**Background**

Molecular-biology and clinical laboratories pellet samples in capped 1.5 and 2.0 mL microtubes many times a day. They need an air-cooled benchtop microcentrifuge for 24 tubes that one person can load, run and clean. We expect to make 3,000 a year. We are a laboratory-instrument maker with our own assembly, test, machining and sheet-metal shops. Outside suppliers cover castings, forgings, extrusions, plastic and rubber moulding, springs, finishing, printed parts, electronics and catalogue components.

**Goals**

- Give at least 18,000 × g at the tip of every tube.
- Reach top speed within 60 s, and stop from it within 60 s.
- Open the chamber lid at least 70°, and have it stay there. Closing it takes no more than 40 N at the front edge.
- Keep the lid locked until the rotor stands still. A user must still be able to reach the samples after a power failure.
- Stop a run that was started with one tube unpaired.

**Constraints**

- Closed size: at most 340 mm wide, 470 mm deep and 300 mm high. Mass: at most 15 kg.
- Tubes: body 10.8 mm, rim 13 mm wide and 1.2 mm thick, length 39 to 40.6 mm, 2.8 g when a 1.5 mL tube is filled.
- Mains: 230 V through an IEC 60320 C14 inlet. At most 200 W drawn at top speed.
- The locked lid withstands a 100 N pull at its front edge. The closed lid carries a 100 N push from a leaning hand.
- Safety to IEC 61010-1 and IEC 61010-2-020, including containment of a burst rotor.
- Everything that holds or covers the tubes comes out for washing and autoclaving at 121 °C. All other surfaces are wiped with 70 % ethanol. A spilled tube must not reach live parts.

## Design

## What 18,000 × g asks for

Relative force is 1.118 × 10⁻⁵ × radius in cm × rpm². With the tube tips at 82 mm, 18,000 × g needs just over 14,000 rpm. I set 15,000 rpm, which gives 20,600 × g.

The other loads follow:

- **Tube:** 2.8 g with its mass centre near 70 mm radius presses outward with 0.0028 × 0.070 × 1,571² = 480 N. One unpaired tube shakes the machine with the same force.
- **Stored energy:** rotor and tubes weigh 0.83 kg. At an estimated gyration radius of 65 mm they hold ½ × 0.83 × (0.065 × 1,571)² = 4.3 kJ.
- **Lid:** a 100 N pull at the front edge, 311 mm from the hinge, puts 107 N on a catch 290 mm from it.

## Choices that set the layout

| Question | Chosen | Alternative, and why it loses |
|---|---|---|
| Tube pattern | One ring of 24, mouths at 55 mm radius | Two rings of 12: at the same pitch the inner tips reach only 55 mm and need 17,100 rpm. Stress in the outer ring rises with speed squared |
| Tube angle | 45° | 30° from vertical: tips at 74 mm, so 15,000 rpm gives 18,600 × g, only 3 % over the target |
| Rotor material | Aluminium | Polypropylene: a plain ring at 87 mm already sees 905 × 137² = 17 MPa, about half its yield, before any bores |
| Drive | Motor under the rotor | Belt from a motor alongside: lower, but the height isn't needed, and it adds a belt and a second pair of bearings at 15,000 rpm |
| Containment | Steel ring round a thin moulded bowl | One 3 mm steel bowl: its floor adds about 0.7 kg below the level where fragments fly |

## A rotor that drops home from any angle

The hub sits on a 25° cone, too steep to lock itself. A 3 mm cross pin drives it. Torque is small: 180 W / 1,571 rad/s = 0.11 N m. Four slots cross the hub's underside, and their vee mouths meet in ridges, so the rotor's weight turns it onto the pin. A rotor standing on its pin is about 8.2 mm too high. The M8 stud projects only 8 mm above a seated hub, so the nut then finds no thread.

The clear rotor lid has three barbs that snap outward into the rotor's lip. Spin presses them home.

## Letting the motor sway, within limits

A rigid mount would pass an unpaired tube's 480 N straight to the bench. Motor and plate therefore stand on three rubber isolators, and the rotor centres itself above its low critical speeds. A tongue on the motor plate runs in a window in the lock bracket, which limits the swing about the rear isolator to 0.8°. The rotor has 12 mm of air to the bowl at rest. An accelerometer on the plate tells the controller to brake.

## Fragments in, air out

The 3 mm guard ring reaches from 118 mm above the bench, or 134 mm over the power supply at the rear, to 202.5 mm. A steel ring welded under the lid hangs down to 197 mm. The 5.5 mm overlap leaves no level line of escape past the steel.

The rotor pumps its own cooling air. Air enters through side and floor slots, rises past the motor through the bowl's centre, passes round the lid ring and leaves through a 60° gap in the seal's lip, at the rear.

## A lid that shuts by hand but can't be pulled open

The striker pushes a sprung hook aside on a 45° bevel, and the hook drops over its bar. The catching face lies over the hook's pivot, so a pull has no lever to open it. Two wings on the hook balance the solenoid plunger against jolts. One microswitch senses the striker and another the hook, through its link pin.

At standstill the solenoid draws the hook. Without power, the user prises out a plug at the front with a screwdriver and pulls its cord. That also frees the lid over a coasting rotor, so the plug must yield only to a tool. A head standing 1.5 mm proud would yield to a fingernail; this one lies sunk in the housing, with a notch beside it for the blade. The lid also needs a window that shows the rotor at rest. Its place, size and pane have to be worked out, and burst-tested with the lid.

Two torsion springs lift the lid. Closed, they give 2 × 206,000 × 2.5⁴ × (97/360) / (10.8 × 13 × 9.5) = 3.3 N m, against about 2.8 N m of lid weight.

## Keeping spills off live parts

An unbroken clear foil covers keys and display window. The bowl has a raised collar round its central opening, under the brim of the motor cover. Kerbs 3 mm high guard the lock opening and the rear edge of the deck.

## Making 3,000 a year

| Pieces | Material | Process and what it asks |
|---|---|---|
| Front housing, top cover, side panels, lid skin | PC-ABS V0 | Injection moulding; 3 mm walls, draft, leaning shut-offs |
| Bowl, motor cover | PP V0 | Injection moulding; 2.5 mm walls, open taper |
| Keys; rotor lid | ABS; PSU | Injection moulding; cored out |
| Overlay and foil | PET, 0.2 mm each | Die cutting |
| Rotor | 7075-T6 | Forged, machined all over, anodised, balanced |
| Drive cone, rotor nut | Stainless 303 | Turned |
| Chassis, lock and hinge brackets | Galvanised DX51D | Laser and bend; inside radius one thickness |
| Lid plate, lid ring, hook | Stainless 304 | Laser; plate bent, ring rolled and welded |
| Guard ring and legs, motor plate, striker | S235, zinc plated | Laser; ring rolled, legs and striker bent, guard welded |
| Lock and hinge pins | 11SMnPb30, zinc plated | Turned |
| Springs; spring sleeve; rim seal | Spring steel; acetal; EPDM | Coiled; sawn tube; compression moulded |
| Main and display boards | FR4 | Components placed, reflow soldered, tested |

Bought in are the 180 W brushless motor, 24 V 200 W supply, inlet with switch and fuse, solenoid, microswitches, isolators, display and accelerometer.

## Order of assembly

1. Press nuts and studs into the chassis. Fit feet, inlet, supply, main board and brake resistor.
2. Shrink the drive cone onto the loose motor, so that no force passes through the isolators. Fit motor and plate.
3. Bolt in the guard, then the complete lock.
4. Fit bowl, motor cover, side panels, top cover and seal.
5. Fit the built-up front housing, then rotor, nut and rotor lid.
6. Fit the hinge bracket and springs. Pin the lid while it stands open and the springs are nearly slack.

## Check against the brief

Still missing from the model that follows: the lid window and the hinge detent. Both hold up its release. The main board is drawn bare: its circuit and software, which govern braking, imbalance and lock, have yet to be designed.

| Target | Verdict |
|---|---|
| 24 tubes, 18,000 × g | Met in radius and speed: 20,600 × g at 82 mm. Rotor strength to be tested; estimate 126 MPa at most, against a yield of 430 MPa; fatigue at the bores, over years of runs and autoclaving, to be worked out |
| 340 × 470 × 300 mm | Met: 306 × 420 × 269 mm |
| 15 kg | To be weighed; estimate 12 to 13 kg |
| Up to speed in 60 s | To be tested; estimate 50 s |
| Stop in 60 s | To be tested. It needs 4.3 kJ / 60 s = 72 W; the 10 Ω resistor takes about 68 W at 26 V, air drag the rest |
| 200 W at top speed | To be tested; 170 W expected, about 230 W while running up |
| Lid opens 70° and stays | Opening met: 80°, against a stop. Staying open not met, as only about 1.2 N at the front edge holds it there. A knock could swing it onto a hand, so the hinge needs a detent, its force to be worked out |
| Closing force 40 N | To be tested; estimate 11 N, or 26 N with a stiff seal lip |
| Locked until standstill; release without power | Cord gives the release, but also frees the lid over a coasting rotor: lock not met. The buyer must be asked whether a tool and a window suffice; if not, the cord needs a block that lets go only at standstill. Hook and switches to be tested with the controller |
| 100 N pull | Striker 59 MPa at its first screw, against a yield of 235; pivot pin 85 MPa, against about 400; bracket web and lid plate to be tested |
| 100 N push | Striker lands on the bracket at 19 MPa, against a tensile strength of at least 270 for its sheet; lid skin to be tested |
| Unpaired tube | To be tested |
| Burst containment and the safety standards | To be tested |
| Tube fit; C14 inlet | Inlet met: C14, in a standard cut-out of 27.5 × 47.5 mm. Tubes met in width, with 11 mm bores for 10.8 mm bodies and 13.5 mm seats for 13 mm rims; the longest may stand on their tips with the rim 0.3 mm or more off its seat, to be tested, and the bores deepened if that harms them |
| Autoclave, ethanol, spills | Rotor, nut and rotor lid come out; resistance and spill paths to be tested |

Two weak spots stay open. The rotor lid needs about 46 N to pull off, which is a lot for fingers. Its barbs need a shallower catch than 0.5 mm or a gentler ramp, with their hold at speed worked out anew. The drive passes two critical speeds, estimated at 450 and 1,750 rpm, on every run. Its swing there with an unpaired tube has to be calculated; if the tongue strikes its window, the isolators need more damping.

The seal's lip would have been a third. At 1.6 mm thick at its root it presses back with 22 N, and its stiffness could vary nearly threefold: with the other 3 N of closing, that is 3 × 22 + 3 = 69 N, against the 40 N allowed. The lip is therefore 30 % thinner, 1.1 mm at its root. That brings its 22 N down to about 0.7³ × 22 = 7.5 N, and three times that, with the other 3 N, is 26 N; how well it seals has to be tested.

design.py (build123d, millimetres) builds the pieces and their assembly, and ends with product, the parts list, where each made piece names the folder of its shop programs. Its other words: bodies: what moves as one, the first standing still; joins: how the copies of a body hold; joints: a tree, each at 0 in the pose drawn; after: joints that move first; holds_by: the pair that keeps a setting, or hand, or load; stops: copies that meet at the end of a range; loops: pins that close a linkage; couples: gears, screws, belts and cables; followers: pushed along until they touch; springs: their two ends; cables: drawn only; order: each copy with the way it comes from, and how far; show: about six seconds of the product at work; comes_out: pulls right out; along: threaded on before the wire is fixed; tube: a soft hose that may be pinched shut; flexes: a piece that bends as the hinge; bends: pressed aside as the other moves; yearly: how many are made in a year; spec: the ratings, loads, sizes and flows of such a product. Part 1 of 3:

FILE: design.py
"""Air-cooled benchtop microcentrifuge with a 24 x 1.5/2.0 mL fixed-angle rotor."""
from functools import cache
from math import cos, radians, sin, sqrt, tan

from build123d import *

UP = (Align.CENTER, Align.CENTER, Align.MIN)
DOWN = (Align.CENTER, Align.CENTER, Align.MAX)
CUT, KEEP = Mode.SUBTRACT, Mode.INTERSECT
SIDES = (-1, 1)
FAR = 400  # beyond every piece

# Case
WALL, DRAFT, GAP = 3, 0.6, 0.4
INSIDE_R, SHUT_OFF = WALL / 2, 4  # between walls; lean of the faces on which a mould's halves meet
HALF, HEM_Z, REAR_Y = 148, 11, 315
FRONT_TAPER, CORNER_R, EDGE_R = 3, 12, 3
SEAM_Y, SEAM_Z, KNEE_Y, KNEE_Z = 84, 161, 15.5, 225
SHOULDERS = [Plane((s * 152, SEAM_Y, SEAM_Z), z_dir=(s, -0.015, 0.09)) for s in SIDES]
SKIRT = [(SEAM_Y, SEAM_Z), (190, 180), (REAR_Y + 5, 190)]  # lower edge of the shoulder: y, z
CHEEK = [(20, 221), (45, 147)]  # where the shoulder runs out on the front housing: y, z
DOME = [(10, 228, 229), (170, 254, 266.5), (330, 258, 267)]  # y, height at the side, height of the crown
CHANNEL = [(0, 2), (25, 2), (48, 2), (58, 1.7), (72, 0.3), (82, 0), (100, 0), (125, 0), (160, 0)]  # along the lid: x, depth
STRIP_Z, STRIP_SLOPE, BROW_R = 229.5, 12, 30
VENT_ROWS, VENT_PITCH, VENT_H, VENT_Z = 13, 9, 4.5, 46.5
VENT_COLUMNS = [(256, 52), (211, 26)]  # middle, length
SIDE_SCREW_Y, SIDE_SCREW_Z, SIDE_SEAT_X, SIDE_RECESS = (72, 284), 27, 146.2, 11
PLUG_Z, PLUG_D, PLUG_SINK = 53, 10, 1.3  # the plug's head lies sunk, so that only a tool lifts it
FEET = [(s * 107, y) for s in SIDES for y in (32, 290)]

# Control panel; x across, y up the slope
SLOPE = 46
PANEL = Plane((0, 0, 220), x_dir=(1, 0, 0), z_dir=(0, -sin(radians(SLOPE)), cos(radians(SLOPE))))
CHIN = {2: [(0, -116), (50, -114), (90, -107.5), (113, -100), (128, -90), (137, -77), (141.5, -60), (144, -40)],
        -120: [(0, -114), (45, -110.5), (85, -100), (112, -88), (130, -75), (141, -62), (148, -48), (153, -30)]}  # height over the panel: half outline
WAVE = [(-135, -66), (-132.5, -77), (-124, -85), (-109, -91), (-85, -96), (-50, -98.5), (-22, -98), (9, -94.5), (44, -86), (83, -73.5), (104, -68.5), (119, -67.5), (135, -70.5)]
LIP = Plane(PANEL.location * Pos(-65, 0, 0) * Rot(0, 1.2, 0))  # the face below the overlay sinks toward the right
OVERLAY_HALF, OVERLAY_RIM, FOIL_T = 137, 4.5, 0.2
OVERLAY_T = 2 * FOIL_T  # the face, laminated on an unbroken clear foil
WINDOW_AT, WINDOW = (18, -33), (68, 52)
KEY_D, KEY_OVAL, KEY_PLAY, KEY_TOP, KEY_TRAVEL = 14.5, 20, 0.25, -OVERLAY_T - 0.05, 0.25
ROUND_KEYS = {name: Pos(-29, y) for name, y in (("program", -15), ("quick run", -34), ("up", -60), ("down", -79))}
OVAL_KEYS = {"menu": Pos(0.5, -71), "open": Pos(35.5, -71), "start": Pos(65.5, -27) * Rot(Z=90)}
KEYS = ROUND_KEYS | OVAL_KEYS  # under the foil, caps on tactile switches
POST, LCD_T, SWITCH_H, PCB, KEY_FLANGE = 8, 7, 9.5, 1.6, (-WALL - 1.7, -WALL - 0.5)
DISPLAY_BOARD, DISPLAY_AT = (122, 85), (13, -45.5)
DISPLAY_POSTS = [(-43, -24.5), (-43, -69.5), (18, -82), (66, -47)]

# Chassis and deck
SHEET, PLATE, FLOOR_Z, FLANGE_X, FLANGE_TOP = 2, 3, 12, 143.5, 38
FLOOR_TOP, BACK_Y = FLOOR_Z + SHEET, REAR_Y - WALL - 0.5
RETURN_W = 10.5  # the rear plate's sides are folded in, so a hand meets no cut edge there
DECK_Z, WELL_X, KERB_H, KERB_T = 208, 123, 3, 2
UNDER_DECK = DECK_Z - WALL
DECK_FRONT, DECK_REAR, LEDGES = ([(s * x, y) for s in SIDES] for x, y in ((38, 39), (100, 298), (108, 30)))
SUPPLY_AT, SUPPLY_SIZE, INLET_AT, BRAKE_AT = (-28, 75), (215, 115, 30), (115, 62), (100, 175)
SUPPLY_HOLES = [(s * 75, t * 25) for s in SIDES for t in SIDES]
BRAKE_HOLES = [(BRAKE_AT[0] + s * 10.7, BRAKE_AT[1] + s * 19.85) for s in SIDES]
MAIN_BOARD, MAIN_AT, MAIN_Z = (70, 120), (-102, 175), FLOOR_Z + 10
MAIN_POSTS = [(s * 30.5, t * 55.5) for s in SIDES for t in SIDES]
PORTS = {"supply": (-14, 52), "motor": (28, 20), "hall": (29, -22), "solenoid": (-29, -22), "brake": (-29, -2), "switches": (12, -54), "sensor": (-3, -54), "display": (-18, -54)}  # first pad of each
DISPLAY_PORT = (-12, -82)

# Chamber and drive
AXIS_Y = 175
BOWL_R, BOWL_T, BOWL_Z, RIM_Z, THROAT_R, AIR_GAP, LIP_PRESS = 100.5, 2.5, 122, 211, 45, 60, 1.2
GUARD_R, GUARD_Z, GUARD_TOP, LEG_W, LEG_BOLT_R = 106, 118, UNDER_DECK - BOWL_T, 24, 129
GUARD_NOTCH, PANEL_POST = (44, 16), (120, 150)  # over the supply: degrees, height; y, z
LEGS = [Pos(0, AXIS_Y) * Rot(Z=45 + 90 * k) for k in range(4)]
MOUNT_D, MOUNT_H, MOUNT_THREAD, SWAY, TONGUE_W = 15, 20, 5, 0.8, 16
MOTOR_D, MOTOR_H, SHAFT_D, SHAFT_END, SHAFT_TIGHT = 80, 96, 12, 10, 0.02
MOTOR_Z = FLOOR_TOP + MOUNT_H + PLATE
MOTOR_TOP, COVER_T = MOTOR_Z + MOTOR_H, 2.5
MOUNTS, MOTOR_BOLTS, COVER_BOLTS = ([(p.position.X, p.position.Y) for p in PolarLocations(*a)] for a in ((56, 3, 90), (28, 4, 45), (28, 3, 90)))
SENSOR_Y, SENSOR = -51, (16, 14, 8)  # the accelerometer that senses imbalance, from the axis
SENSOR_BOLTS = [(s * 12, SENSOR_Y) for s in SIDES]

# Rotor, from the hub's underside
HUB_Z, HUB_D, HUB_H, WEB_Z, HUB_FILLET = 152, 30, 23, 17, 4
CONE_D, CONE_Z, CONE_ANGLE, CONE_FOOT, CONE_TOP = 20, 10.5, 25, 17, 20.5  # too steep to lock itself
DRIVE_PIN, DRIVE_PIN_HOLE, DRIVE_PIN_Z = 3, 2.98, 7
SLOTS, DRIVE_SLOT, SLOT_LEAD = 4, (3.2, 9), 5.6  # across the hub: width, depth; half the width of the vee
STUD_D, STUD_TOP = 8, HUB_H + DRIVE_PIN_Z + 1  # the nut finds no thread unless the rotor has dropped over the pin
PLACES, TUBE_ANGLE, MOUTH_R, MOUTH_Z = 24, 45, 55, 32
BORE_D, BORE_DEPTH, RIM_D, SEAT_D, SEAT_DEPTH, POINT = 11, 36.3, 13, 13.5, 0.3, 0.6  # tube 1.5 hole; POINT: slope of a drill's cone
ROTOR_R, SLEEVE, LIP_R, LIP_TOP = 87, 7.5, 66, 42.5
LIP_BORE, CATCH_Z, GROOVE = 63.2, 40.3, 1  # the groove in the lip that takes the lid's barbs
NUT_D, NUT_H, NUT_THREAD, NUT_DRILL, NUT_KEY, NUT_SOCKET = 26, 12, 10, 13.5, 6, 7  # for a hexagon key ISO 2936
NUT_BOSS, NUT_TOP = 16, 27
CAP_Z, CAP_T, CAP_R, CAP_SKIRT, CAP_TOP, CAP_OFF = 37.5, 1.5, 63, 1.3, 55.5, 110
KNOB_R, KNOB_Z, KNOB_TOP, KNOB_WELL = 14, 47, 60, (28, 36)
BARBS, BARB_W, SNAP, SNAP_PRESS = 3, 8, 0.5, 0.2

# Lid and hinge
LID_Z, LID_T, LID_X, LID_Y, LID_OPEN, LID_PUSH = 217, 2, 122.3, 16.2, 80, 0.2
LID_CORNER, LID_INSET, EDGE_BREAK = 4, 0.5, 0.3  # the plate lies inside the skin's rim
LID_RING = (93, 20)  # outer radius, depth
LID_BOSSES = [(s * 109, y) for s in SIDES for y in (48, 170, 280)]
HINGE_Y, HINGE_Z, HINGE_D, EAR_X, WASHER_T, EAR_PLAY = 327, 205, 8, 80, 1.6, 0.3
LID_EAR_X, LID_EAR_Z, LID_EAR_W, LID_EAR_R = EAR_X + WASHER_T + EAR_PLAY, HINGE_Z - 10, 24, 9
LID_TAIL, TAIL_BREAK = HINGE_Y + 14, LID_EAR_X - 7  # rear edge of the plate, and half the length over which it is broken
CLIP_X, CLIP_GROOVE = LID_EAR_X + LID_T + EAR_PLAY, (6, 0.75)
HINGE_BOLTS = [(s * 64, z) for z in (146, 186) for s in SIDES]
COIL_WIRE, COIL_R, COIL_PITCH, COIL_TURNS, COIL_RISE, COIL_FREE = 2.5, 6.5, 2.7, 9, 10, 97
COIL_SLEEVE = (10, 0.9, 2 * (EAR_X - PLATE) - 1)  # diameter, wall, length
COIL_ANGLE = 360 * COIL_TURNS + 180 - COIL_RISE
COIL_LEGS = (HINGE_Y - BACK_Y - 0.3, (LID_Z - HINGE_Z - (COIL_R + COIL_WIRE / 2) * cos(radians(COIL_RISE))) / sin(radians(COIL_RISE)))
COIL_X = (-70, 70 - COIL_PITCH * COIL_ANGLE / 360)

# Lock
LOCK_Y, PIVOT_Z, HOOK_ARM, HOOK_OPEN, STOP_R = 54, 145, 35, 11, 22
LOCK_FEET = [(-55, 39), (28, 39)]
COIL_AXIS, COLLAR_X, EYE_X, STROKE = 16.8, 33, 38.8, 2 * HOOK_ARM * tan(radians(HOOK_OPEN / 2))
HOOK_Y, SOLENOID_X, SOLENOID_Z = LOCK_Y - COIL_AXIS, -STROKE / 2 - EYE_X, PIVOT_Z - HOOK_ARM
LOCK_PIN_D, LOCK_COLLAR, LOCK_STUD = 8, (12, COIL_AXIS - PLATE / 2 - 0.1), (6, 10)  # the collar is a hexagon
COUNTERWEIGHT = (-57, 43, 10, 44)  # on the hook: left, right, lower and upper edge
LOCK_CLIP = LOCK_COLLAR[1] + PLATE + 0.2
RETURN_SPRING = {"wire": 0.8, "outer": 14.2, "active_coils": 4, "free_length": 21, "fitted_length": round(COLLAR_X - 25 + STROKE, 2)}
STRIKER_Y, STRIKER_W, STRIKER_BAR = 45, 24, 6
STRIKER_BOLTS = [(x, STRIKER_Y) for x in (16, 28)]
STRIKER_Z = PIVOT_Z + HOOK_ARM - STRIKER_BAR
LEVER_FREE, LEVER_DOWN, LEVER_FLAT, SWITCH_T = 6.9, 1.8, 0.1, 10.3
SWITCHES = {"lid switch": Plane((-35.5, LOCK_Y, STRIKER_Z - 10.65), (1, 0, 0), (0, -1, 0)),
            "hook switch": Plane((STROKE / 2 + 12.6, LOCK_Y, SOLENOID_Z - 35.5), (0, 0, 1), (0, -1, 0))}
SWITCH_BOLTS = [(s * 11.1, -s * 5.15) for s in SIDES]
LEVER_AT = Pos(-11.5, 8.2, SWITCH_T / 2)
LOCK_PINS = [(0, PIVOT_Z), (STOP_R, PIVOT_Z)]
CORD_EYE = (36, 0)

# Mains switch, in depths behind the rocker's pivot
ROCKER_TILT, TRUNNION_D, STEM_D, STEM_END, STEM_WELL = 9, 1.2, 5, 11, 15.5
CLICK_WIRE, CLICK_D, CLICK_FREE, CLICK_FITTED, CLICK_RATE = 0.4, 3, 9.2, 7, 1.6  # the spring in the rocker's stem
CLICK_NOSE, BLADE_TILT, BLADE = 11.5, 15, (8, 4, 0.6)  # centre of the plunger's round end; the blade's tilt, and its length, width, thickness
BLADE_RIDGE = (CLICK_NOSE * cos(radians(ROCKER_TILT + BLADE_TILT)) + CLICK_D / 2) / cos(radians(BLADE_TILT))

# Wiring; each earth stud stands on its sheet's near face, with its lug along x
EARTHS = {"mains": (Plane((124, 235, FLOOR_TOP), (0, 1, 0), (0, 0, 1)), SHEET), "supply": (Plane((45, 230, FLOOR_TOP), (0, 1, 0), (0, 0, 1)), SHEET),
          "floor": (Plane((60, 112, FLOOR_TOP), (-1, 0, 0), (0, 0, 1)), SHEET), "drive": (Plane((0, 104, MOTOR_Z), (1, 0, 0), (0, 0, 1)), PLATE),
          "lid": (Plane((0, 298, LID_Z), (0, 1, 0), (0, 0, -1)), LID_T), "hinge": (Plane((25, BACK_Y + PLATE, 172), (0, 0, 1), (0, 1, 0)), PLATE)}
CABLE_CLIPS = {"panel": Plane((-120, 85, FLOOR_TOP), (-1, 0, 0), (0, 0, 1)), "power": Plane((-35, 255, FLOOR_TOP), (0, 1, 0), (0, 0, 1)),
               "lock": Plane((-66, LOCK_Y, 70), (1, 0, 0), (0, -1, 0))}
CLIP_BOLT, CLIP_BAND = (11, 0), 1.2


def across(points, half=FAR, rounds=()):
    """A side outline (y, z) run across the machine; rounds: (corner number, radius)."""
    with BuildPart() as prism:
        with BuildSketch(Plane.YZ) as side:
            Polygon(*points, align=None)
            for corner, radius in rounds:
                fillet(side.vertices().sort_by_distance((*points[corner], 0))[0], radius)
        extrude(amount=half, both=True)
    return prism.part


def turned(points, rounds=()):
    """A half section (r, z) revolved about z."""
    with BuildPart() as body:
        with BuildSketch(Plane.XZ) as half:
            Polygon(*points, align=None)
            for corner, radius in rounds:
                fillet(half.vertices().sort_by_distance((*points[corner], 0))[0], radius)
        revolve(axis=Axis.Z)
    return body.part


def folded(plane, points, t, start, end):
    """Sheet along a middle line, bent to an inside radius of one thickness, from start to end along the plane's normal."""
    with BuildPart() as sheet:
        with BuildSketch(plane.offset(start)):
            with BuildLine():
                FilletPolyline(*points, radius=1.5 * t)
            trace(line_width=t)
        extrude(amount=end - start, dir=plane.z_dir)
    return sheet.part


def bore(plane, points, d, depth):
    """Holes that reach depth to both sides of a plane, to be cut from a piece."""
    with BuildPart() as holes:
        with Locations(*[plane * Pos(p) for p in points]):
            Cylinder(d / 2, 2 * depth)
    return holes.part


def stud_holes(*names):
    return [bore(EARTHS[name][0], [(0, 0)], 4, EARTHS[name][1]) for name in names]


def level(z):
    return Plane.XY.offset(z)


def upright(y):
    """The plane x, z at y; its normal points to the front."""
    return Plane.XZ.offset(-y)


# ---- Case

def side_x(y):
    return HALF - (SEAM_Y - y) * tan(radians(FRONT_TAPER))


def front_plan(t, y):
    return [(-side_x(y) + t, y), (side_x(y) - t, y), (side_x(120) - t, 120), (-side_x(120) + t, 120)]


def nose(t, face, edge=0):
    """Panel and chin, t under their skin, topped by the plane face."""
    with BuildPart() as body:
        for height, half in CHIN.items():
            points = [(x * (1 - t / 140), y * (1 - t / 116)) for x, y in half]
            with BuildSketch(PANEL.offset(height)):
                with BuildLine():
                    lip = Spline(*[(-x, y) for x, y in points[:0:-1]], *points)
                    Polyline(lip @ 1, (160, 40), (-160, 40), lip @ 0)
                make_face()
        loft(ruled=True)
        with BuildSketch():
            Polygon(*front_plan(t, -120), align=None)
        extrude(amount=FAR, mode=KEEP)
        top = Plane((0, KNEE_Y, STRIP_Z), z_dir=(0, -sin(radians(STRIP_SLOPE)), cos(radians(STRIP_SLOPE)))).offset(-t)
        split(bisect_by=top, keep=Keep.BOTTOM)
        split(bisect_by=face.offset(-t), keep=Keep.BOTTOM)
        skin = lambda: body.faces().filter_by(lambda f: f.normal_at().Z > 0.6 and f.normal_at().Y < 0)
        fillet(set(skin()[0].edges()) & set(skin()[1].edges()), BROW_R - t)
        if edge:
            rim = [e for f in skin() for e in f.edges()]
            fillet([e for e in rim if rim.count(e) == 1 and e.center().Y < 0 or abs(e.center().X) > 100 and e.length < 100], edge)
    return body.part


@cache
def front_body(t):
    """The front housing as a solid, t under its skin."""
    edge = INSIDE_R if t else EDGE_R
    with BuildPart() as relief:
        with BuildSketch(PANEL.offset(5)):
            with BuildLine():
                wave = Spline(*[(x, y - OVERLAY_RIM + t) for x, y in [*WAVE[4:], (150, -77)]])
                Polyline(wave @ 1, (150, -130), (WAVE[4][0], -130), wave @ 0)
            make_face()
        extrude(amount=-20)
        add(nose(t - 0.1, LIP, edge), mode=CUT)
    with BuildPart() as body:
        add(nose(t, PANEL, edge))
        add(relief.part, mode=CUT)
        with BuildSketch() as plan:
            Polygon(*front_plan(t, t), align=None)
            fillet(plan.vertices().group_by(Axis.Y)[0], CORNER_R - t)
        extrude(amount=SEAM_Z)
    return body.part


def front_outline():
    """Side outline of the front housing: hem, upright seam and slanted seam."""
    hem = HEM_Z + (SEAM_Y + 120) * tan(radians(DRAFT))
    return [(-120, hem), (SEAM_Y, HEM_Z), (SEAM_Y, SEAM_Z - GAP), (KNEE_Y - GAP, KNEE_Z), (KNEE_Y - GAP, 260), (-120, 260)]


def overlay_outline(grow=0):
    with BuildSketch() as outline:
        with BuildLine():
            wave = Spline(*WAVE)
            Polyline(wave @ 1, (OVERLAY_HALF, 0), (-OVERLAY_HALF, 0), wave @ 0)
        make_face()
        fillet(outline.vertices().group_by(Axis.Y)[-1], 4)
    return scale(outline.sketch, (1 + grow / 137, 1 + grow / 50, 1), about=(0, -50, 0)) if grow else outline.sketch


def panel_openings():
    with BuildSketch() as openings:
        with Locations(WINDOW_AT):
            RectangleRounded(*WINDOW, 0.8)
        with Locations(*ROUND_KEYS.values()):
            Circle(KEY_D / 2 + KEY_PLAY)
        with Locations(*OVAL_KEYS.values()):
            Ellipse(KEY_OVAL / 2 + KEY_PLAY, KEY_D / 2 + KEY_PLAY)
    return openings.sketch


def screw_seat(y):
    """The recess, open at the hem, and the hole for a side screw on the right."""
    with BuildPart() as seat:
        with BuildSketch(Plane.YZ.offset(SIDE_SEAT_X)):
            with Locations((y, SIDE_SCREW_Z - 15)):
                SlotCenterToCenter(36, SIDE_RECESS, rotation=90)
        extrude(amount=WALL)
        add(bore(Plane.YZ.offset(SIDE_SEAT_X), [(y, SIDE_SCREW_Z)], 4.5, WALL))
    return seat.part


def cheeks(t):
    """The wedges in which the shoulders run out; with t, the hollows behind them."""
    corners = [Vector(side_x(y), y, z) for y, z in CHEEK] + [SHOULDERS[1].origin]
    with BuildPart() as cheek:
        with BuildSketch(Plane.YZ.offset(HALF - 5 - t)):
            Polygon(*[(p.Y, p.Z) for p in corners], align=None)
        extrude(amount=12)
        split(bisect_by=Plane(corners[0], z_dir=(corners[1] - corners[0]).cross(corners[2] - corners[0])).offset(-1.05 * t), keep=Keep.BOTTOM)
        if t:
            split(bisect_by=Plane((0, SEAM_Y, SEAM_Z + t / 2), z_dir=(0, 0.02, 1)))
            with BuildSketch(level(SEAM_Z - 9)):
                Polygon(*front_plan(t - 0.9, 55), align=None)
            extrude(amount=12, dir=(0, 0, 1))
        mirror(about=Plane.YZ)
    return cheek.part


def make_front_housing():
    with BuildPart() as ledge:  # the deck is screwed down on it
        for y, wide, top, thick in ((-30, 18, 0.8, 5), (KNEE_Y - WALL, 16.6, 0, 4.2), (38, 16, 0, 3.9)):
            with BuildSketch(upright(y)):
                with Locations((LEDGES[1][0], UNDER_DECK + top)):
                    Rectangle(wide, thick + top, align=(Align.CENTER, Align.MAX))
        loft(ruled=True)
        split(bisect_by=PANEL.offset(-WALL / 2), keep=Keep.BOTTOM)
    with BuildPart() as pad:  # bears on the chassis flange
        add(across([(40, FLOOR_TOP - 1), (SEAM_Y, FLOOR_TOP), (SEAM_Y, FLANGE_TOP), (40, FLANGE_TOP + 1)], half=1).moved(Pos(FLANGE_X + 1, 0, 0)))
        add(front_body(WALL / 2), mode=KEEP)
    with BuildPart() as housing:
        add(front_body(0))
        add(cheeks(0))
        add([front_body(WALL), cheeks(WALL)], mode=CUT)
        for part in (ledge.part, pad.part):
            add([part, mirror(part, Plane.YZ, Mode.PRIVATE)])
        add(across(front_outline()), mode=KEEP)
        seat = screw_seat(SIDE_SCREW_Y[0])
        add([seat, mirror(seat, Plane.YZ, Mode.PRIVATE)], mode=CUT)
        with BuildSketch(PANEL.offset(1)):
            add(overlay_outline(0.2))
        extrude(amount=-1 - OVERLAY_T, mode=CUT)
        with BuildSketch(PANEL):
            add(panel_openings())
        extrude(amount=-WALL, mode=CUT)
        with Locations(*[PANEL.offset(-OVERLAY_T) * Pos(p) for p in DISPLAY_POSTS]):
            CounterSinkHole(1.7, 3.4, WALL, 90)
        add(bore(upright(0), [(0, PLUG_Z)], PLUG_D, WALL + 1), mode=CUT)
        add(bore(upright(0), [(0, PLUG_Z)], 13.4, PLUG_SINK), mode=CUT)
        with Locations((8, 0, PLUG_Z)):  # lets a screwdriver's blade under the plug's head
            Box(4.2, 4, 3.5, mode=CUT)
        add(bore(level(UNDER_DECK), LEDGES, 4, 6), mode=CUT)
    return housing.part


def dome(t, channel=False):
    """All that lies t under the top of the machine."""
    with BuildPart() as body:
        for y, side, crown in DOME:
            half = [(x, crown - (crown - side) * (x / 145) ** 2 - channel * depth - t) for x, depth in CHANNEL]
            with BuildSketch(upright(y)):
                with BuildLine():
                    top = Spline(*[(-x, z) for x, z in half[:0:-1]], *half)
                    Polyline(top @ 1, (160, 100), (-160, 100), top @ 0)
                make_face()
        loft()
    return body.part


@cache
def cover_body(t):
    with BuildPart() as body:
        add(dome(t))
        for shoulder in SHOULDERS:
            split(bisect_by=shoulder.offset(-t), keep=Keep.BOTTOM)
        split(bisect_by=Plane((0, REAR_Y - t, UNDER_DECK), z_dir=(0, 1, tan(radians(DRAFT)))), keep=Keep.BOTTOM)
        if not t:
            fillet([e for e in body.edges() if e.center().Y > 100 and e.center().Z > 150], EDGE_R)
    return body.part


def lid_well(t):
    """The well in which the lid lies, grown by t."""
    with BuildPart() as well:
        with BuildSketch(level(DECK_Z - t)):
            with Locations((0, KNEE_Y - t)):
                Rectangle(2 * (WELL_X + t), FAR, align=(Align.CENTER, Align.MIN))
        extrude(amount=80, taper=-DRAFT)
        fillet(well.edges().group_by(Axis.Z)[0], INSIDE_R + t)
    return well.part


def under_skirt():
    """All that lies below the top cover's edge."""
    with BuildPart() as below:
        with BuildSketch(Plane.YZ):
            with BuildLine():
                skirt = ThreePointArc(*SKIRT)
                Polyline(skirt @ 1, (FAR, SKIRT[2][1]), (FAR, 0), (-FAR, 0), (-FAR, KNEE_Z), (KNEE_Y, KNEE_Z), skirt @ 0)
            make_face()
        extrude(amount=FAR, both=True)
    return below.part


def hinge_notch():
    half, top = EAR_X + 2, UNDER_DECK - 3
    foot = half + top * tan(radians(SHUT_OFF))
    with BuildPart() as notch:
        with BuildSketch(upright(BACK_Y - 5)):
            Polygon((-foot, 0), (foot, 0), (half, top), (-half, top), align=None)
        extrude(amount=-100)
    return notch.part


def make_top_cover():
    with BuildPart() as hollow:
        add(cover_body(WALL))
        add(lid_well(WALL).moved(Pos(0, -2 * KNEE_Y)), mode=CUT)
        fillet([e for e in hollow.edges() if e.length > 40 and e.center().Z > (150 if e.center().Y > 300 else LID_Z)], INSIDE_R)
    with BuildPart() as tray:
        add(lid_well(WALL))
        add(cover_body(WALL / 2), mode=KEEP)
    with BuildPart() as kerbs:  # keep spills out of the lock and off the mains inlet
        with BuildSketch(level(DECK_Z)):
            with Locations((0, STRIKER_Y)):
                SlotOverall(STRIKER_W + 16 + 2 * KERB_T, 8 + 2 * KERB_T, rotation=90)
            with Locations((0, REAR_Y - 0.5)):
                Rectangle(2 * WELL_X + WALL, KERB_T, align=(Align.CENTER, Align.MAX))
        extrude(amount=KERB_H, taper=2)
    with BuildPart() as cover:
        add(cover_body(0))
        add([hollow.part, under_skirt(), hinge_notch()], mode=CUT)
        add(tray.part)
        add([lid_well(0), across([(0, KNEE_Z), (KNEE_Y, KNEE_Z), (KNEE_Y, FAR), (0, FAR)])], mode=CUT)
        add(kerbs.part)
        for points, d in ((DECK_FRONT + DECK_REAR, 4.5), (LEDGES, 3.4), ([(0, AXIS_Y)], 2 * (BOWL_R + BOWL_T) + 0.8)):
            add(bore(level(DECK_Z), points, d, WALL + 1), mode=CUT)
        with BuildSketch(level(UNDER_DECK)):
            with Locations((0, STRIKER_Y)):
                SlotOverall(STRIKER_W + 16, 8, rotation=90)
        extrude(amount=WALL + KERB_H, taper=-1, mode=CUT)
    return cover.part


@cache
def make_right_panel():
    with BuildPart() as panel:
        with BuildSketch(Plane.YZ.offset(HALF)):
            with Locations((SEAM_Y + GAP, HEM_Z)):
                Rectangle(BACK_Y - SEAM_Y - GAP, 200, align=Align.MIN)
            for y, length in VENT_COLUMNS:
                with Locations(*[(y, VENT_Z + k * VENT_PITCH) for k in range(VENT_ROWS)]):
                    RectangleRounded(length, VENT_H, 1.5, mode=CUT)
        extrude(amount=-WALL)
        add(under_skirt().moved(Pos(0, 0, WALL)), mode=KEEP)
        with BuildSketch(Plane.YZ.offset(FLANGE_X)):  # pad on the chassis flange
            with Locations((SIDE_SCREW_Y[1], HEM_Z)):
                Rectangle(SIDE_RECESS + 5, FLANGE_TOP - HEM_Z, align=(Align.CENTER, Align.MIN))
        extrude(amount=HALF - WALL - FLANGE_X)
        with BuildSketch(Plane.YZ.offset(HALF - WALL - 2.3)):  # tongue behind the front housing
            with Locations((SEAM_Y - 6, FLANGE_TOP + 4)):
                Rectangle(8.5, 105, align=Align.MIN)
        extrude(amount=2.3)
        with Locations((HALF - WALL - 0.5, SEAM_Y + GAP, 0)):
            Box(WALL, 10, FAR, align=(Align.MIN, Align.MAX, Align.MIN), mode=CUT)
        add(screw_seat(SIDE_SCREW_Y[1]), mode=CUT)
        with Locations(Plane.YZ.offset(HALF - WALL) * Pos(PANEL_POST)):  # the guard ring backs it against a push
            reach = HALF - WALL - 1 - sqrt((GUARD_R + PLATE) ** 2 - (AXIS_Y - PANEL_POST[0] - 6) ** 2)
            add(turned([(4.5, 0), (6.6, 0), (6.15, -reach), (4.95, -reach)]))
    return panel.part


def make_left_panel():
    return mirror(make_right_panel(), Plane.YZ)


def lid_body(t):
    with BuildPart() as body:
        with BuildSketch(level(LID_Z + LID_T)):
            with Locations((0, (LID_Y + REAR_Y) / 2)):
                RectangleRounded(2 * (LID_X - t), REAR_Y - LID_Y - 2 * t, INSIDE_R + 1 if t else LID_CORNER)
        extrude(amount=70, taper=DRAFT)
        add(dome(t, channel=True), mode=KEEP)
        fillet(body.faces().sort_by(Axis.Z)[-1].edges(), INSIDE_R if t else 1)
    return body.part


def make_lid_skin():
    places = on(level(LID_Z + LID_T), LID_BOSSES)
    with BuildPart() as bosses:  # for threaded inserts
        with Locations(*places):
            Cone(4.5, 5.1, 60, align=UP)
        add(dome(WALL / 2), mode=KEEP)
    with BuildPart() as pilots:
        with Locations(*places):
            add(turned([(0, 0), (2.5, 0), (2.5, 6), (1.9, 60), (0, 60)]))
        add(dome(WALL - 0.5), mode=KEEP)
    with BuildPart() as skin:
        add(lid_body(0))
        add(lid_body(WALL), mode=CUT)
        add(bosses.part)
        add(pilots.part, mode=CUT)
    return skin.part


def make_overlay():
    with BuildPart() as overlay:
        with BuildSketch():
            add(overlay_outline())
            add(panel_openings(), mode=CUT)
        extrude(amount=FOIL_T)
    return overlay.part


def make_overlay_foil():
    """Runs unbroken over keys and window, and so seals the panel."""
    with BuildPart() as foil:
        with BuildSketch():
            add(overlay_outline())
        extrude(amount=FOIL_T)
    return foil.part


def key_cap(long):
    """A hollow cap that lies on the switch's button, with a flange behind the panel; two feet take a hard push to the board."""
    (under, over), seat, stop = KEY_FLANGE, SWITCH_H - WALL - POST, KEY_TRAVEL + 0.25 - WALL - POST
    with BuildPart() as key:
        for grow, start, end, mode in ((0, over, KEY_TOP, Mode.ADD), (1, under, over, Mode.ADD), (-1.5, under, seat, CUT)):
            for z, draft in ((start, 0), (end, 0.06)):
                with BuildSketch(level(z)):
                    Ellipse(long / 2 + grow - draft, KEY_D / 2 + grow - draft) if long > KEY_D else Circle(KEY_D / 2 + grow - draft)
            loft(mode=mode)
        fillet(key.faces().sort_by(Axis.Z)[-1].edges(), 0.3)
        for s in SIDES:
            for z, inner, outer, wide in ((seat, 3.35, 6, 1.6), (under, 3.4, 6, 1.5), (stop, 3.5, 4.7, 1.35)):
                with BuildSketch(level(z)):
                    with Locations((0, s * (inner + outer) / 2)):
                        Rectangle(wide, outer - inner)
            loft(ruled=True)
    return key.part


def make_round_key():
    return key_cap(KEY_D)


def make_oval_key():
    return key_cap(KEY_OVAL)


# ---- Steelwork

def make_chassis():
    floor, back, side, edge = FLOOR_Z + SHEET / 2, BACK_Y - SHEET / 2, FLANGE_X - SHEET / 2, FLANGE_X - 2 * SHEET - 0.5
    half = [(edge, 0), (edge, UNDER_DECK - 6), (112, UNDER_DECK - 6), (112, DECK_Z)]
    with BuildPart() as chassis:
        add(folded(Plane.YZ, [(5, floor), (back, floor), (back, UNDER_DECK - SHEET / 2), (back - 23, UNDER_DECK - SHEET / 2)], SHEET, -HALF, HALF))
        with BuildSketch(Plane.XZ):
            Polygon(*half, *[(-x, z) for x, z in half[::-1]], align=None)
        extrude(amount=-FAR, mode=KEEP)
        fillet(chassis.edges().filter_by(Axis.Z).group_by(Axis.Y)[0], 9)
        add(folded(Plane.XZ, [(-side, FLANGE_TOP), (-side, floor), (side, floor), (side, FLANGE_TOP)], SHEET, -300, -62))
        add(folded(Plane.XY, [(-side, BACK_Y - RETURN_W), (-side, back), (side, back), (side, BACK_Y - RETURN_W)], SHEET, 20, UNDER_DECK - 6))
        for points, d in ((FEET, 6.4), (LEG_BOLTS, 5.5), ([(x, y + AXIS_Y) for x, y in MOUNTS], 4.5), (LOCK_FEET, 4.5), (BRAKE_HOLES, 4.2),
                          ([Vector(MAIN_AT) + p for p in MAIN_POSTS], 4.2)):
            add(bore(level(FLOOR_Z), points, d, SHEET), mode=CUT)
        add(bore(level(UNDER_DECK), DECK_REAR, 5.4, SHEET), mode=CUT)
        add(bore(Plane.YZ, [(y, SIDE_SCREW_Z) for y in SIDE_SCREW_Y], 5.4, HALF), mode=CUT)
        add(bore(upright(BACK_Y), HINGE_BOLTS, 6.4, SHEET), mode=CUT)
        add(bore(SUPPLY, SUPPLY_HOLES, 4.5, SHEET), mode=CUT)
        add(stud_holes("mains", "supply", "floor") + [bore(CABLE_CLIPS[name], [CLIP_BOLT], 5.4, SHEET) for name in ("panel", "power")], mode=CUT)
        with BuildSketch(INLET):
            RectangleRounded(27.5, 47.5, 2)  # cut-out of the IEC 60320 C14 inlet
        extrude(amount=-SHEET, mode=CUT)
        with BuildSketch(level(FLOOR_Z)):  # air inlet under the motor
            with Locations((0, AXIS_Y - 5)), GridLocations(10, 42, 6, 2):
                SlotOverall(36, 4, rotation=90)
        extrude(amount=SHEET, mode=CUT)
    return chassis.part


def make_lock_bracket():
    web, foot, top = LOCK_Y + SHEET / 2, FLOOR_TOP + SHEET / 2, UNDER_DECK - SHEET / 2
    push, swing = (HINGE_Y - LOCK_Y) * tan(radians(LID_PUSH)), (AXIS_Y + MOUNTS[0][1] - LOCK_Y) * tan(radians(SWAY))
    funnel = [(PLATE / 2 + 0.6, STRIKER_Z - push), (PLATE / 2 + 0.6, STRIKER_Z + 3), (6, STRIKER_Z + 13), (6, DECK_Z)]
    with BuildPart() as bracket:
        add(folded(Plane.YZ, [(28, foot), (web, foot), (web, top), (28, top)], SHEET, -76, 46))
        with BuildSketch(Plane.XZ):
            Polygon((-76, 140), (-56, 160), (-56, DECK_Z), (-76, DECK_Z), align=None)
            Polygon(*funnel, *[(-x, z) for x, z in funnel[::-1]], align=None)  # centres the striker and stops the lid
            with Locations((0, MOTOR_Z - PLATE / 2)):
                RectangleRounded(TONGUE_W + 6, PLATE + 2 * swing, 1)  # stops the motor plate's tongue
        extrude(amount=-FAR, mode=CUT)
        add([bore(level(FLOOR_TOP), LOCK_FEET, 5.4, SHEET), bore(level(UNDER_DECK), DECK_FRONT, 5.4, SHEET), bore(CABLE_CLIPS["lock"], [CLIP_BOLT], 5.4, SHEET),
             bore(upright(LOCK_Y), LOCK_PINS, LOCK_STUD[0] + 0.1, SHEET), bore(SOLENOID, SOLENOID_HOLES, 4.5, SHEET), *[bore(plane, SWITCH_BOLTS, 3.2, SHEET) for plane in SWITCHES.values()]], mode=CUT)
    return bracket.part


def make_hook():
    """The catching face lies over the pivot, so a pull on the lid can't open it; two wings balance the plunger, so a jolt can't either."""
    catch, link, (left, right, low, high) = HOOK_ARM + 0.1, STROKE / 2, COUNTERWEIGHT
    outline = [(-4, catch), (2.5, catch), (2.5, 20), (-14, 20), (-14, high), (left, high), (left, low), (-9, low), (-9, -6), (link - 4.1, -25),
               (link - 4.1, -HOOK_ARM - 5.5), (10, -HOOK_ARM - 5.5), (10, -9), (right, -9), (right, catch + 10), (4.5, catch + 10), (-4, catch + 1.5)]
    with BuildPart() as hook:
        with BuildSketch() as flat:
            Polygon(*outline, align=None)
            fillet([v for v in flat.vertices() if v.Y < 30 or abs(v.X) > 10], 3.5)
            Circle(LOCK_PIN_D / 2, mode=CUT)
            with PolarLocations(STOP_R * cos(radians(HOOK_OPEN / 2)), 1, HOOK_OPEN / 2):  # the stop pin runs in it
                SlotOverall(2 * STOP_R * sin(radians(HOOK_OPEN / 2)) + LOCK_PIN_D, LOCK_PIN_D + 0.3, rotation=90, mode=CUT)
            with Locations((link, -HOOK_ARM)):
                SlotCenterToCenter(0.8, 4.2, rotation=90 + HOOK_OPEN / 2, mode=CUT)
            with Locations(CORD_EYE):
                Circle(1.5, mode=CUT)
        extrude(amount=PLATE)
    return hook.part


def turned_lock_pin():
    (collar, length), (stud, reach), r, (groove, wide) = LOCK_COLLAR, LOCK_STUD, LOCK_PIN_D / 2 - 0.03, CLIP_GROOVE
    return turned([(0, -reach), (stud / 2 - 0.7, -reach), (stud / 2, 0.7 - reach), (stud / 2, 0), (0.6 * collar, 0),
                   (0.6 * collar, length), (r, length), (r, LOCK_CLIP), (groove / 2, LOCK_CLIP), (groove / 2, LOCK_CLIP + wide), (r, LOCK_CLIP + wide),
                   (r, LOCK_CLIP + 2.5), (r - 0.5, LOCK_CLIP + 3), (0, LOCK_CLIP + 3)])


def make_lock_pin():
    """From hexagon bar; the plain neck of its stud centres it in the bracket."""
    with BuildPart() as pin:
        add(turned_lock_pin())
        with BuildSketch():
            RegularPolygon(LOCK_COLLAR[0] / 2, 6, major_radius=False)
        extrude(amount=FAR, both=True, mode=KEEP)
    return pin.part


def make_return_spring():
    return tube(RETURN_SPRING["outer"], RETURN_SPRING["outer"] - 2 * RETURN_SPRING["wire"], RETURN_SPRING["fitted_length"])


def make_striker():
    with BuildPart() as striker:
        add(folded(upright(STRIKER_Y), [(0, STRIKER_Z), (0, LID_Z - PLATE / 2), (35, LID_Z - PLATE / 2)], PLATE, -STRIKER_W / 2, STRIKER_W / 2))
        with BuildSketch(Plane.YZ):
            with Locations((STRIKER_Y - STRIKER_W / 2, STRIKER_Z + STRIKER_BAR)):
                RectangleRounded(18, 12, 1.5, align=(Align.CENTER, Align.MIN))
        extrude(amount=PLATE, both=True, mode=CUT)
        add(bore(level(LID_Z), STRIKER_BOLTS, 4.5, PLATE), mode=CUT)
    return striker.part


def bent_lid_plate(broken=0):
    ear, middle = LID_EAR_X + LID_T / 2, LID_Z + LID_T / 2
    with BuildPart() as plate:
        add(folded(upright(LID_TAIL), [(-ear, LID_EAR_Z), (-ear, middle), (ear, middle), (ear, LID_EAR_Z)], LID_T, 0, LID_EAR_W))
        fillet(plate.edges().filter_by(Axis.X).group_by(Axis.Z)[0], LID_EAR_R)
        with BuildSketch(level(LID_Z)):
            with Locations((0, (LID_Y + REAR_Y) / 2)):
                RectangleRounded(2 * (LID_X - LID_INSET), REAR_Y - LID_Y - 2 * LID_INSET, LID_CORNER - LID_INSET)
        extrude(amount=LID_T)
        if broken:
            chamfer(plate.edges(Select.LAST).group_by(Axis.Z)[0], broken)
        with BuildSketch(level(LID_Z)):
            with Locations((0, REAR_Y)):
                Rectangle(2 * (LID_EAR_X - LID_T - 0.5), 10)
        extrude(amount=LID_T)
        add([bore(level(LID_Z), LID_BOSSES, 4.5, LID_T), bore(level(LID_Z), STRIKER_BOLTS, 5.4, LID_T), *stud_holes("lid"),
             bore(Plane.YZ, [(HINGE_Y, HINGE_Z)], HINGE_D + 0.2, HALF)], mode=CUT)
    return plate.part


def make_lid_plate():
    """The edges that a hand meets are broken: rim, ears and tail."""
    with BuildPart() as plate:
        with BuildSketch(Plane.YZ):
            with Locations((LID_TAIL, LID_EAR_Z)):
                RectangleRounded(LID_EAR_W, 2 * LID_EAR_W, LID_EAR_R, align=(Align.MAX, Align.MIN))
        extrude(amount=LID_EAR_X + LID_T, both=True)
        chamfer(plate.faces().filter_by(Axis.X).edges(), EDGE_BREAK)
        with Locations((0, AXIS_Y, LID_Z - 2 * LID_T)):
            Box(FAR, FAR, FAR, align=UP)
        add(bent_lid_plate(EDGE_BREAK), mode=KEEP)
        with BuildSketch(Plane.YZ):
            with Locations((LID_TAIL, LID_Z), (LID_TAIL, LID_Z + LID_T)):
                RegularPolygon(EDGE_BREAK, 4)
        extrude(amount=TAIL_BREAK, both=True, mode=CUT)
    return plate.part


def make_lid_ring():
    """Hangs into the bowl below the guard ring's top edge: fragments meet steel at every height, and the air leaves round it."""
    r, depth = LID_RING
    return tube(2 * r, 2 * (r - LID_T), depth)


def make_hinge_bracket():
    """The open lid's plate lies against the ears' slanted rear edges; the springs bear on the web's top edge."""
    ear, web, top, foot = EAR_X - PLATE / 2, BACK_Y + PLATE / 2, HINGE_Z - COIL_R - COIL_WIRE / 2, HINGE_BOLTS[0][1] - 8
    stop = [Vector(HINGE_Y, HINGE_Z) + Vector(along, LID_Z - HINGE_Z).rotate(Axis.Z, -LID_OPEN) for along in (17, 3)]
    outline = [(0, foot), (BACK_Y + 14, foot), *[(p.X, p.Y) for p in stop], (HINGE_Y + 7, HINGE_Z + 9.5), (HINGE_Y - 8, HINGE_Z + 9.5), (HINGE_Y - 9, top), (0, top)]
    with BuildPart() as bracket:
        add(folded(Plane.XY, [(-ear, FAR), (-ear, web), (ear, web), (ear, FAR)], PLATE, foot, LID_Z))
        add(across(outline, rounds=[(2, 3), (4, 7), (5, 7)]), mode=KEEP)
        add([bore(upright(BACK_Y), HINGE_BOLTS, 5.5, PLATE), *stud_holes("hinge"), bore(Plane.YZ, [(HINGE_Y, HINGE_Z)], HINGE_D + 0.2, HALF)], mode=CUT)
    return bracket.part


def make_hinge_pin():
    r, (groove, wide) = HINGE_D / 2, CLIP_GROOVE
    end = [(r, CLIP_X), (groove / 2, CLIP_X), (groove / 2, CLIP_X + wide), (r, CLIP_X + wide), (r, CLIP_X + 3.2), (r - 0.5, CLIP_X + 3.7), (0, CLIP_X + 3.7)]
    return turned([(r, -z) for r, z in end[::-1]] + end)


def make_hinge_spring():
    """Wound about z; closing the lid winds it tighter."""
    with BuildPart() as spring:
        with BuildLine() as wire:
            coil = Helix(COIL_PITCH, COIL_PITCH * COIL_ANGLE / 360, COIL_R)
            Line(coil @ 0 - Vector(0, COIL_LEGS[0]), coil @ 0)
            Line(coil @ 1, coil @ 1 + Vector(0, COIL_LEGS[1]).rotate(Axis.Z, COIL_ANGLE))
        for leg in wire.edges().filter_by(GeomType.LINE):
            with BuildSketch(Plane(leg @ 0, z_dir=leg % 0)):
                Circle(COIL_WIRE / 2)
            extrude(amount=leg.length)
        with Locations((0, 0, -COIL_WIRE / 2 - 0.05)):
            add(tube(2 * COIL_R + COIL_WIRE + 0.04, 2 * COIL_R - COIL_WIRE - 0.04, (coil @ 1).Z + COIL_WIRE + 0.1))
    return spring.part


def make_spring_sleeve():
    """Fills the coils, so that they can't cock on the pin."""
    d, wall, length = COIL_SLEEVE
    return tube(d, d - 2 * wall, length)


def rear_sector(angle, z, high):
    with BuildPart() as sector:
        with BuildSketch(level(z)):
            Polygon((0, 0), *[(s * FAR * tan(radians(angle / 2)), FAR) for s in SIDES], align=None)
        extrude(amount=high, dir=(0, 0, 1))
    return sector.part


def make_guard_ring():
    with BuildPart() as ring:
        add(tube(2 * (GUARD_R + PLATE), 2 * GUARD_R, GUARD_TOP - GUARD_Z))
        add(rear_sector(GUARD_NOTCH[0], 0, GUARD_NOTCH[1]), mode=CUT)
    return ring.part


def make_guard_leg():
    out, foot = GUARD_R + 1.5 * PLATE, FLOOR_TOP + PLATE / 2
    with BuildPart() as leg:
        add(folded(Plane.XZ, [(out, GUARD_Z + 45), (out, foot), (LEG_BOLT_R + 9, foot)], PLATE, -LEG_W / 2, LEG_W / 2))
        add(bore(level(FLOOR_TOP), [(LEG_BOLT_R, 0)], 5.5, PLATE), mode=CUT)
    return leg.part


def make_motor_plate():
    tongue = [(TONGUE_W / 2, LOCK_Y - 3 - AXIS_Y), (TONGUE_W / 2, LOCK_Y + 16 - AXIS_Y), (25, -40)]  # limits the sway
    with BuildPart() as plate:
        with BuildSketch() as flat:
            RegularPolygon(MOUNTS[0][1] + 28, 3, rotation=90)
            fillet(flat.vertices(), 14)
            Polygon(*tongue, *[(-x, y) for x, y in tongue[::-1]], align=None)
        extrude(amount=PLATE)
        add([bore(Plane.XY, MOUNTS, 4.5, PLATE), bore(Plane.XY, MOTOR_BOLTS, 5.5, PLATE), bore(Plane.XY, SENSOR_BOLTS, 4.2, PLATE),
             stud_holes("drive")[0].moved(Pos(0, -AXIS_Y, PLATE - MOTOR_Z))], mode=CUT)
    return plate.part


# ---- Chamber and rotor

def make_bowl():
    r, t, flange = BOWL_R, BOWL_T, GUARD_R + PLATE + 1
    return turned([(THROAT_R + 0.1, BOWL_Z + 7), (THROAT_R + t, BOWL_Z + 7), (THROAT_R + t + 0.1, BOWL_Z), (r - 2, BOWL_Z), (r, RIM_Z), (r + t - 0.1, RIM_Z),
                   (r + t, UNDER_DECK), (flange, UNDER_DECK), (flange, GUARD_TOP), (r + t - 0.2, GUARD_TOP), (r + t - 2, BOWL_Z - t), (THROAT_R, BOWL_Z - t)],
                  rounds=[(2, 1.5), (3, 18), (9, 1), (10, 18 + t), (11, 3)])


def make_rim_seal():
    """50 Shore A, drawn unbent: the lid bends its lip down by LIP_PRESS."""
    r, top = BOWL_R, RIM_Z + 1.5
    with BuildPart() as seal:
        add(turned([(r - 1.5, DECK_Z), (r + 0.2, DECK_Z), (r + 0.2, RIM_Z), (r + BOWL_T - 0.45, RIM_Z), (r + BOWL_T - 0.45, DECK_Z), (r + 5.5, DECK_Z), (r + 5.5, top),
                    (r - 0.3, LID_Z + LIP_PRESS), (r - 0.93, LID_Z + LIP_PRESS - 0.63), (r + 3.9, top), (r - 1.5, top)]))
        add(rear_sector(AIR_GAP, top, 10), mode=CUT)  # no lip at the rear: the cooling air leaves here
    return seal.part


def make_motor_cover():
    with BuildPart() as cover:
        add(turned([(15, 0), (THROAT_R + 2.5, 0), (THROAT_R + 7, -6), (THROAT_R + 9.5, -6), (THROAT_R + 9.5, -4.3), (THROAT_R + 4, COVER_T), (17.3, COVER_T), (17.1, 10), (15.15, 10)],
                   rounds=[(1, 2), (5, 4.5), (6, 1)]))
        add(bore(Plane.XY, COVER_BOLTS, 4.5, COVER_T), mode=CUT)
    return cover.part


def on_cone(r):
    return r, CONE_Z + (CONE_D / 2 - r) / tan(radians(CONE_ANGLE))


def make_drive_cone():
    """Shrunk on the motor's shaft, down to its shoulder; the drive pin passes above the shaft's end."""
    seat, drill, relief = (SHAFT_END - SHAFT_TIGHT) / 2, SHAFT_END / 2 - 0.1, STUD_D / 2 - 0.9
    tip = CONE_D / 2 - (CONE_TOP - CONE_Z) * tan(radians(CONE_ANGLE))
    with BuildPart() as cone:
        add(turned([(seat + 0.5, -CONE_FOOT), (CONE_D / 2, -CONE_FOOT), on_cone(CONE_D / 2), on_cone(tip), (relief, CONE_TOP), (relief, HUB_H), (STUD_D / 2, HUB_H),
                    (STUD_D / 2, STUD_TOP - 1), (STUD_D / 2 - 1, STUD_TOP), (0, STUD_TOP), (0, 1.3 + 0.6 * drill), (drill, 1.3), (drill, 0.5), (seat, 0.5), (seat, 0.5 - CONE_FOOT)]))
        add(bore(Plane.YZ, [(0, DRIVE_PIN_Z)], DRIVE_PIN_HOLE, CONE_D), mode=CUT)
    return cone.part

def turned_rotor():
    """Hub, web, the ring that takes the bores, and the lip round the lid."""
    slope, wall = tan(radians(TUBE_ANGLE)), SLEEVE / cos(radians(TUBE_ANGLE))
    under = lambda z: (MOUTH_R + (MOUTH_Z - z) * slope - wall, z)
    over = lambda r: (r, MOUTH_Z - (r - MOUTH_R - wall) / slope)
    mouth = lambda z: (MOUTH_R + (z - MOUTH_Z) / slope - SEAT_DEPTH / sin(radians(TUBE_ANGLE)), z)
    guide, throat, groove = CONE_D / 2 + 0.15, STUD_D / 2 + 1.8, LIP_BORE + GROOVE
    return turned([(guide, 0), (HUB_D / 2, 0), (HUB_D / 2, WEB_Z), under(WEB_Z), under(0), (ROTOR_R, 0), over(ROTOR_R), over(LIP_R), (LIP_R, LIP_TOP),
                   (LIP_BORE + 0.7, LIP_TOP), (LIP_BORE, LIP_TOP - 1.5), (LIP_BORE, CATCH_Z), (groove, CATCH_Z - GROOVE), (groove, CAP_Z), mouth(CAP_Z), mouth(HUB_H),
                   (throat, HUB_H), on_cone(throat), on_cone(guide)], rounds=[(2, HUB_FILLET), (3, 8), (4, 2), (5, 2), (6, 4), (7, 3), (8, 0.8), (15, 4)])


def make_rotor():
    """The vees of the hub's slots meet in ridges, so its weight turns the drive pin into one of them from any angle.
    A tube's rim lies all round on a shallow seat, and at speed its tip bears on the bore's floor."""
    r, seat, (wide, deep) = BORE_D / 2, SEAT_D / 2, DRIVE_SLOT
    half = [(SLOT_LEAD + 1, -1), (wide / 2, SLOT_LEAD - wide / 2), (wide / 2, deep)]
    slot = across([*half, *[(-y, z) for y, z in half[::-1]]], half=HUB_D / 2 + 1)
    hole = turned([(0, 2), (seat, 2), *[(x, POINT * (x - RIM_D / 2)) for x in (seat, r)], (r, -BORE_DEPTH), (0, -BORE_DEPTH - POINT * r)])
    with BuildPart() as rotor:
        add(turned_rotor())
        with PolarLocations(0, SLOTS, angular_range=180):
            add(slot, mode=CUT)
        with Locations(*BORES):
            add(hole, mode=CUT)
    return rotor.part


def turned_nut():
    r, boss, pilot = NUT_D / 2, NUT_BOSS / 2, NUT_TOP - NUT_SOCKET - 1  # knurled
    return turned([(STUD_D / 2, 0), (r - 1, 0), (r, 1), (r, NUT_H - 1), (r - 1, NUT_H), (boss, NUT_H), (boss, NUT_TOP - 1), (boss - 1, NUT_TOP), (NUT_KEY / 2, NUT_TOP),
                   (NUT_KEY / 2, pilot), (0, pilot - 1.8), (0, NUT_DRILL + 2), (3.4, NUT_DRILL), (3.4, NUT_THREAD), (STUD_D / 2, NUT_THREAD)])


def make_rotor_nut():
    with BuildPart() as nut:
        add(turned_nut())
        with BuildSketch(level(NUT_TOP)):
            RegularPolygon(NUT_KEY / 2 + 0.04, 6, major_radius=False)
        extrude(amount=-NUT_SOCKET, mode=CUT)
    return nut.part


def make_rotor_lid():
    """Barbs on the thin skirt snap outward into the rotor's lip, so spin presses them home; they are drawn unbent, SNAP_PRESS into the groove's ramp.
    The middle is closed and the rim leaks, so the air that turns with it draws it down."""
    ramp = lambda r: (r, CATCH_Z + LIP_BORE + SNAP_PRESS - r)
    crest, inner, knob, (floor, brim) = ramp(LIP_BORE + SNAP), CAP_R - CAP_SKIRT - 0.1, KNOB_R - CAP_T, KNOB_WELL
    with BuildPart() as barbs:
        add(turned([(CAP_R - 0.5, CAP_Z), (CAP_R - 0.1, CAP_Z), (crest[0], crest[1] - 0.6), crest, ramp(CAP_R - 0.5)]))
        with BuildSketch():
            with PolarLocations(CAP_R, BARBS):
                Rectangle(5, BARB_W)
        extrude(amount=CAP_TOP, mode=KEEP)
    with BuildPart() as lid:
        add(turned([(0, KNOB_TOP - CAP_T), (knob, KNOB_TOP - CAP_T), (knob + 0.2, KNOB_Z - CAP_T), (floor + 0.6, KNOB_Z - CAP_T), (brim + 0.6, CAP_TOP - CAP_T),
                    (inner - 0.2, CAP_TOP - CAP_T), (inner, CAP_Z), (CAP_R - 0.1, CAP_Z), (CAP_R, crest[1] - 0.3), (CAP_R - 0.2, CAP_TOP), (brim, CAP_TOP), (floor, KNOB_Z),
                    (KNOB_R + 0.2, KNOB_Z), (KNOB_R, KNOB_TOP), (0, KNOB_TOP)],
                   rounds=[(1, 0.8), (2, 2.5), (3, 5.5), (4, 4), (5, 1.5), (9, 2.8), (10, 5.5), (11, 4), (12, 1), (13, 2.3)]))
        add(barbs.part)
    return lid.part


def bare_board(size, holes):
    with BuildPart() as board:
        with BuildSketch():
            RectangleRounded(*size, 3)
        extrude(amount=PCB)
        add(bore(Plane.XY, holes, 3.2, PCB), mode=CUT)
    return board.part


def make_main_board():
    return bare_board(MAIN_BOARD, MAIN_POSTS)


def make_display_board():
    return bare_board(DISPLAY_BOARD, [Vector(p) - DISPLAY_AT for p in DISPLAY_POSTS])


# ---- Bought parts

def tube(outer, inner, length):
    return turned([(inner / 2, 0), (outer / 2, 0), (outer / 2, length), (inner / 2, length)])


def pan_screw(d, length):
    head, high = {2: (4, 1.6), 3: (5.6, 2.4), 4: (8, 3.1), 5: (9.5, 3.7)}[d]
    with BuildPart() as screw:
        add(turned([(0, -length), (0.38 * d, -length), (d / 2, 0.12 * d - length), (d / 2, 0), (head / 2, 0), (head / 2, high), (0, high)], rounds=[(5, 0.55 * high)]))
        with Locations((0, 0, high)), PolarLocations(0, 2, angular_range=180):
            Box(0.5 * head, 0.2 * d, high, mode=CUT)
    return screw.part


def socket_screw(points, key, top):
    with BuildPart() as screw:
        add(turned(points))
        with BuildSketch(level(top)):
            RegularPolygon(key / 2, 6, major_radius=False)
        extrude(amount=-0.6 * key, mode=CUT)
    return screw.part


def hexagon(flats, thread, length):
    with BuildPart() as nut:
        with BuildSketch():
            RegularPolygon(flats / 2, 6, major_radius=False)
            Circle(thread / 2, mode=CUT)
        extrude(amount=length)
    return nut.part


def lock_nut(flats, thread, length, overall):
    with BuildPart() as nut:
        add([hexagon(flats, thread, length), tube(0.9 * flats, thread, overall)])
    return nut.part


def clinch_nut(d, shank, body, high=2):
    return turned([(d / 2, -0.9), (shank / 2, -0.9), (shank / 2, 0), (body / 2, 0), (body / 2, high), (d / 2, high)])


def dowel(d, length):
    return turned([(0, 0), (0.4 * d, 0), (d / 2, 0.1 * d), (d / 2, length - 0.1 * d), (0.4 * d, length), (0, length)])


def make_clip():
    with BuildPart() as clip:
        add(tube(12, CLIP_GROOVE[0], 0.7))
        Box(6, 5.2, 2, align=(Align.MIN, Align.CENTER, Align.CENTER), mode=CUT)
    return clip.part


def make_foot():
    return turned([(2.65, 0), (12.5, 0), (10.5, -FLOOR_Z), (5.5, -FLOOR_Z), (5.5, -3.4), (2.65, -3.4)], rounds=[(2, 1.5)])
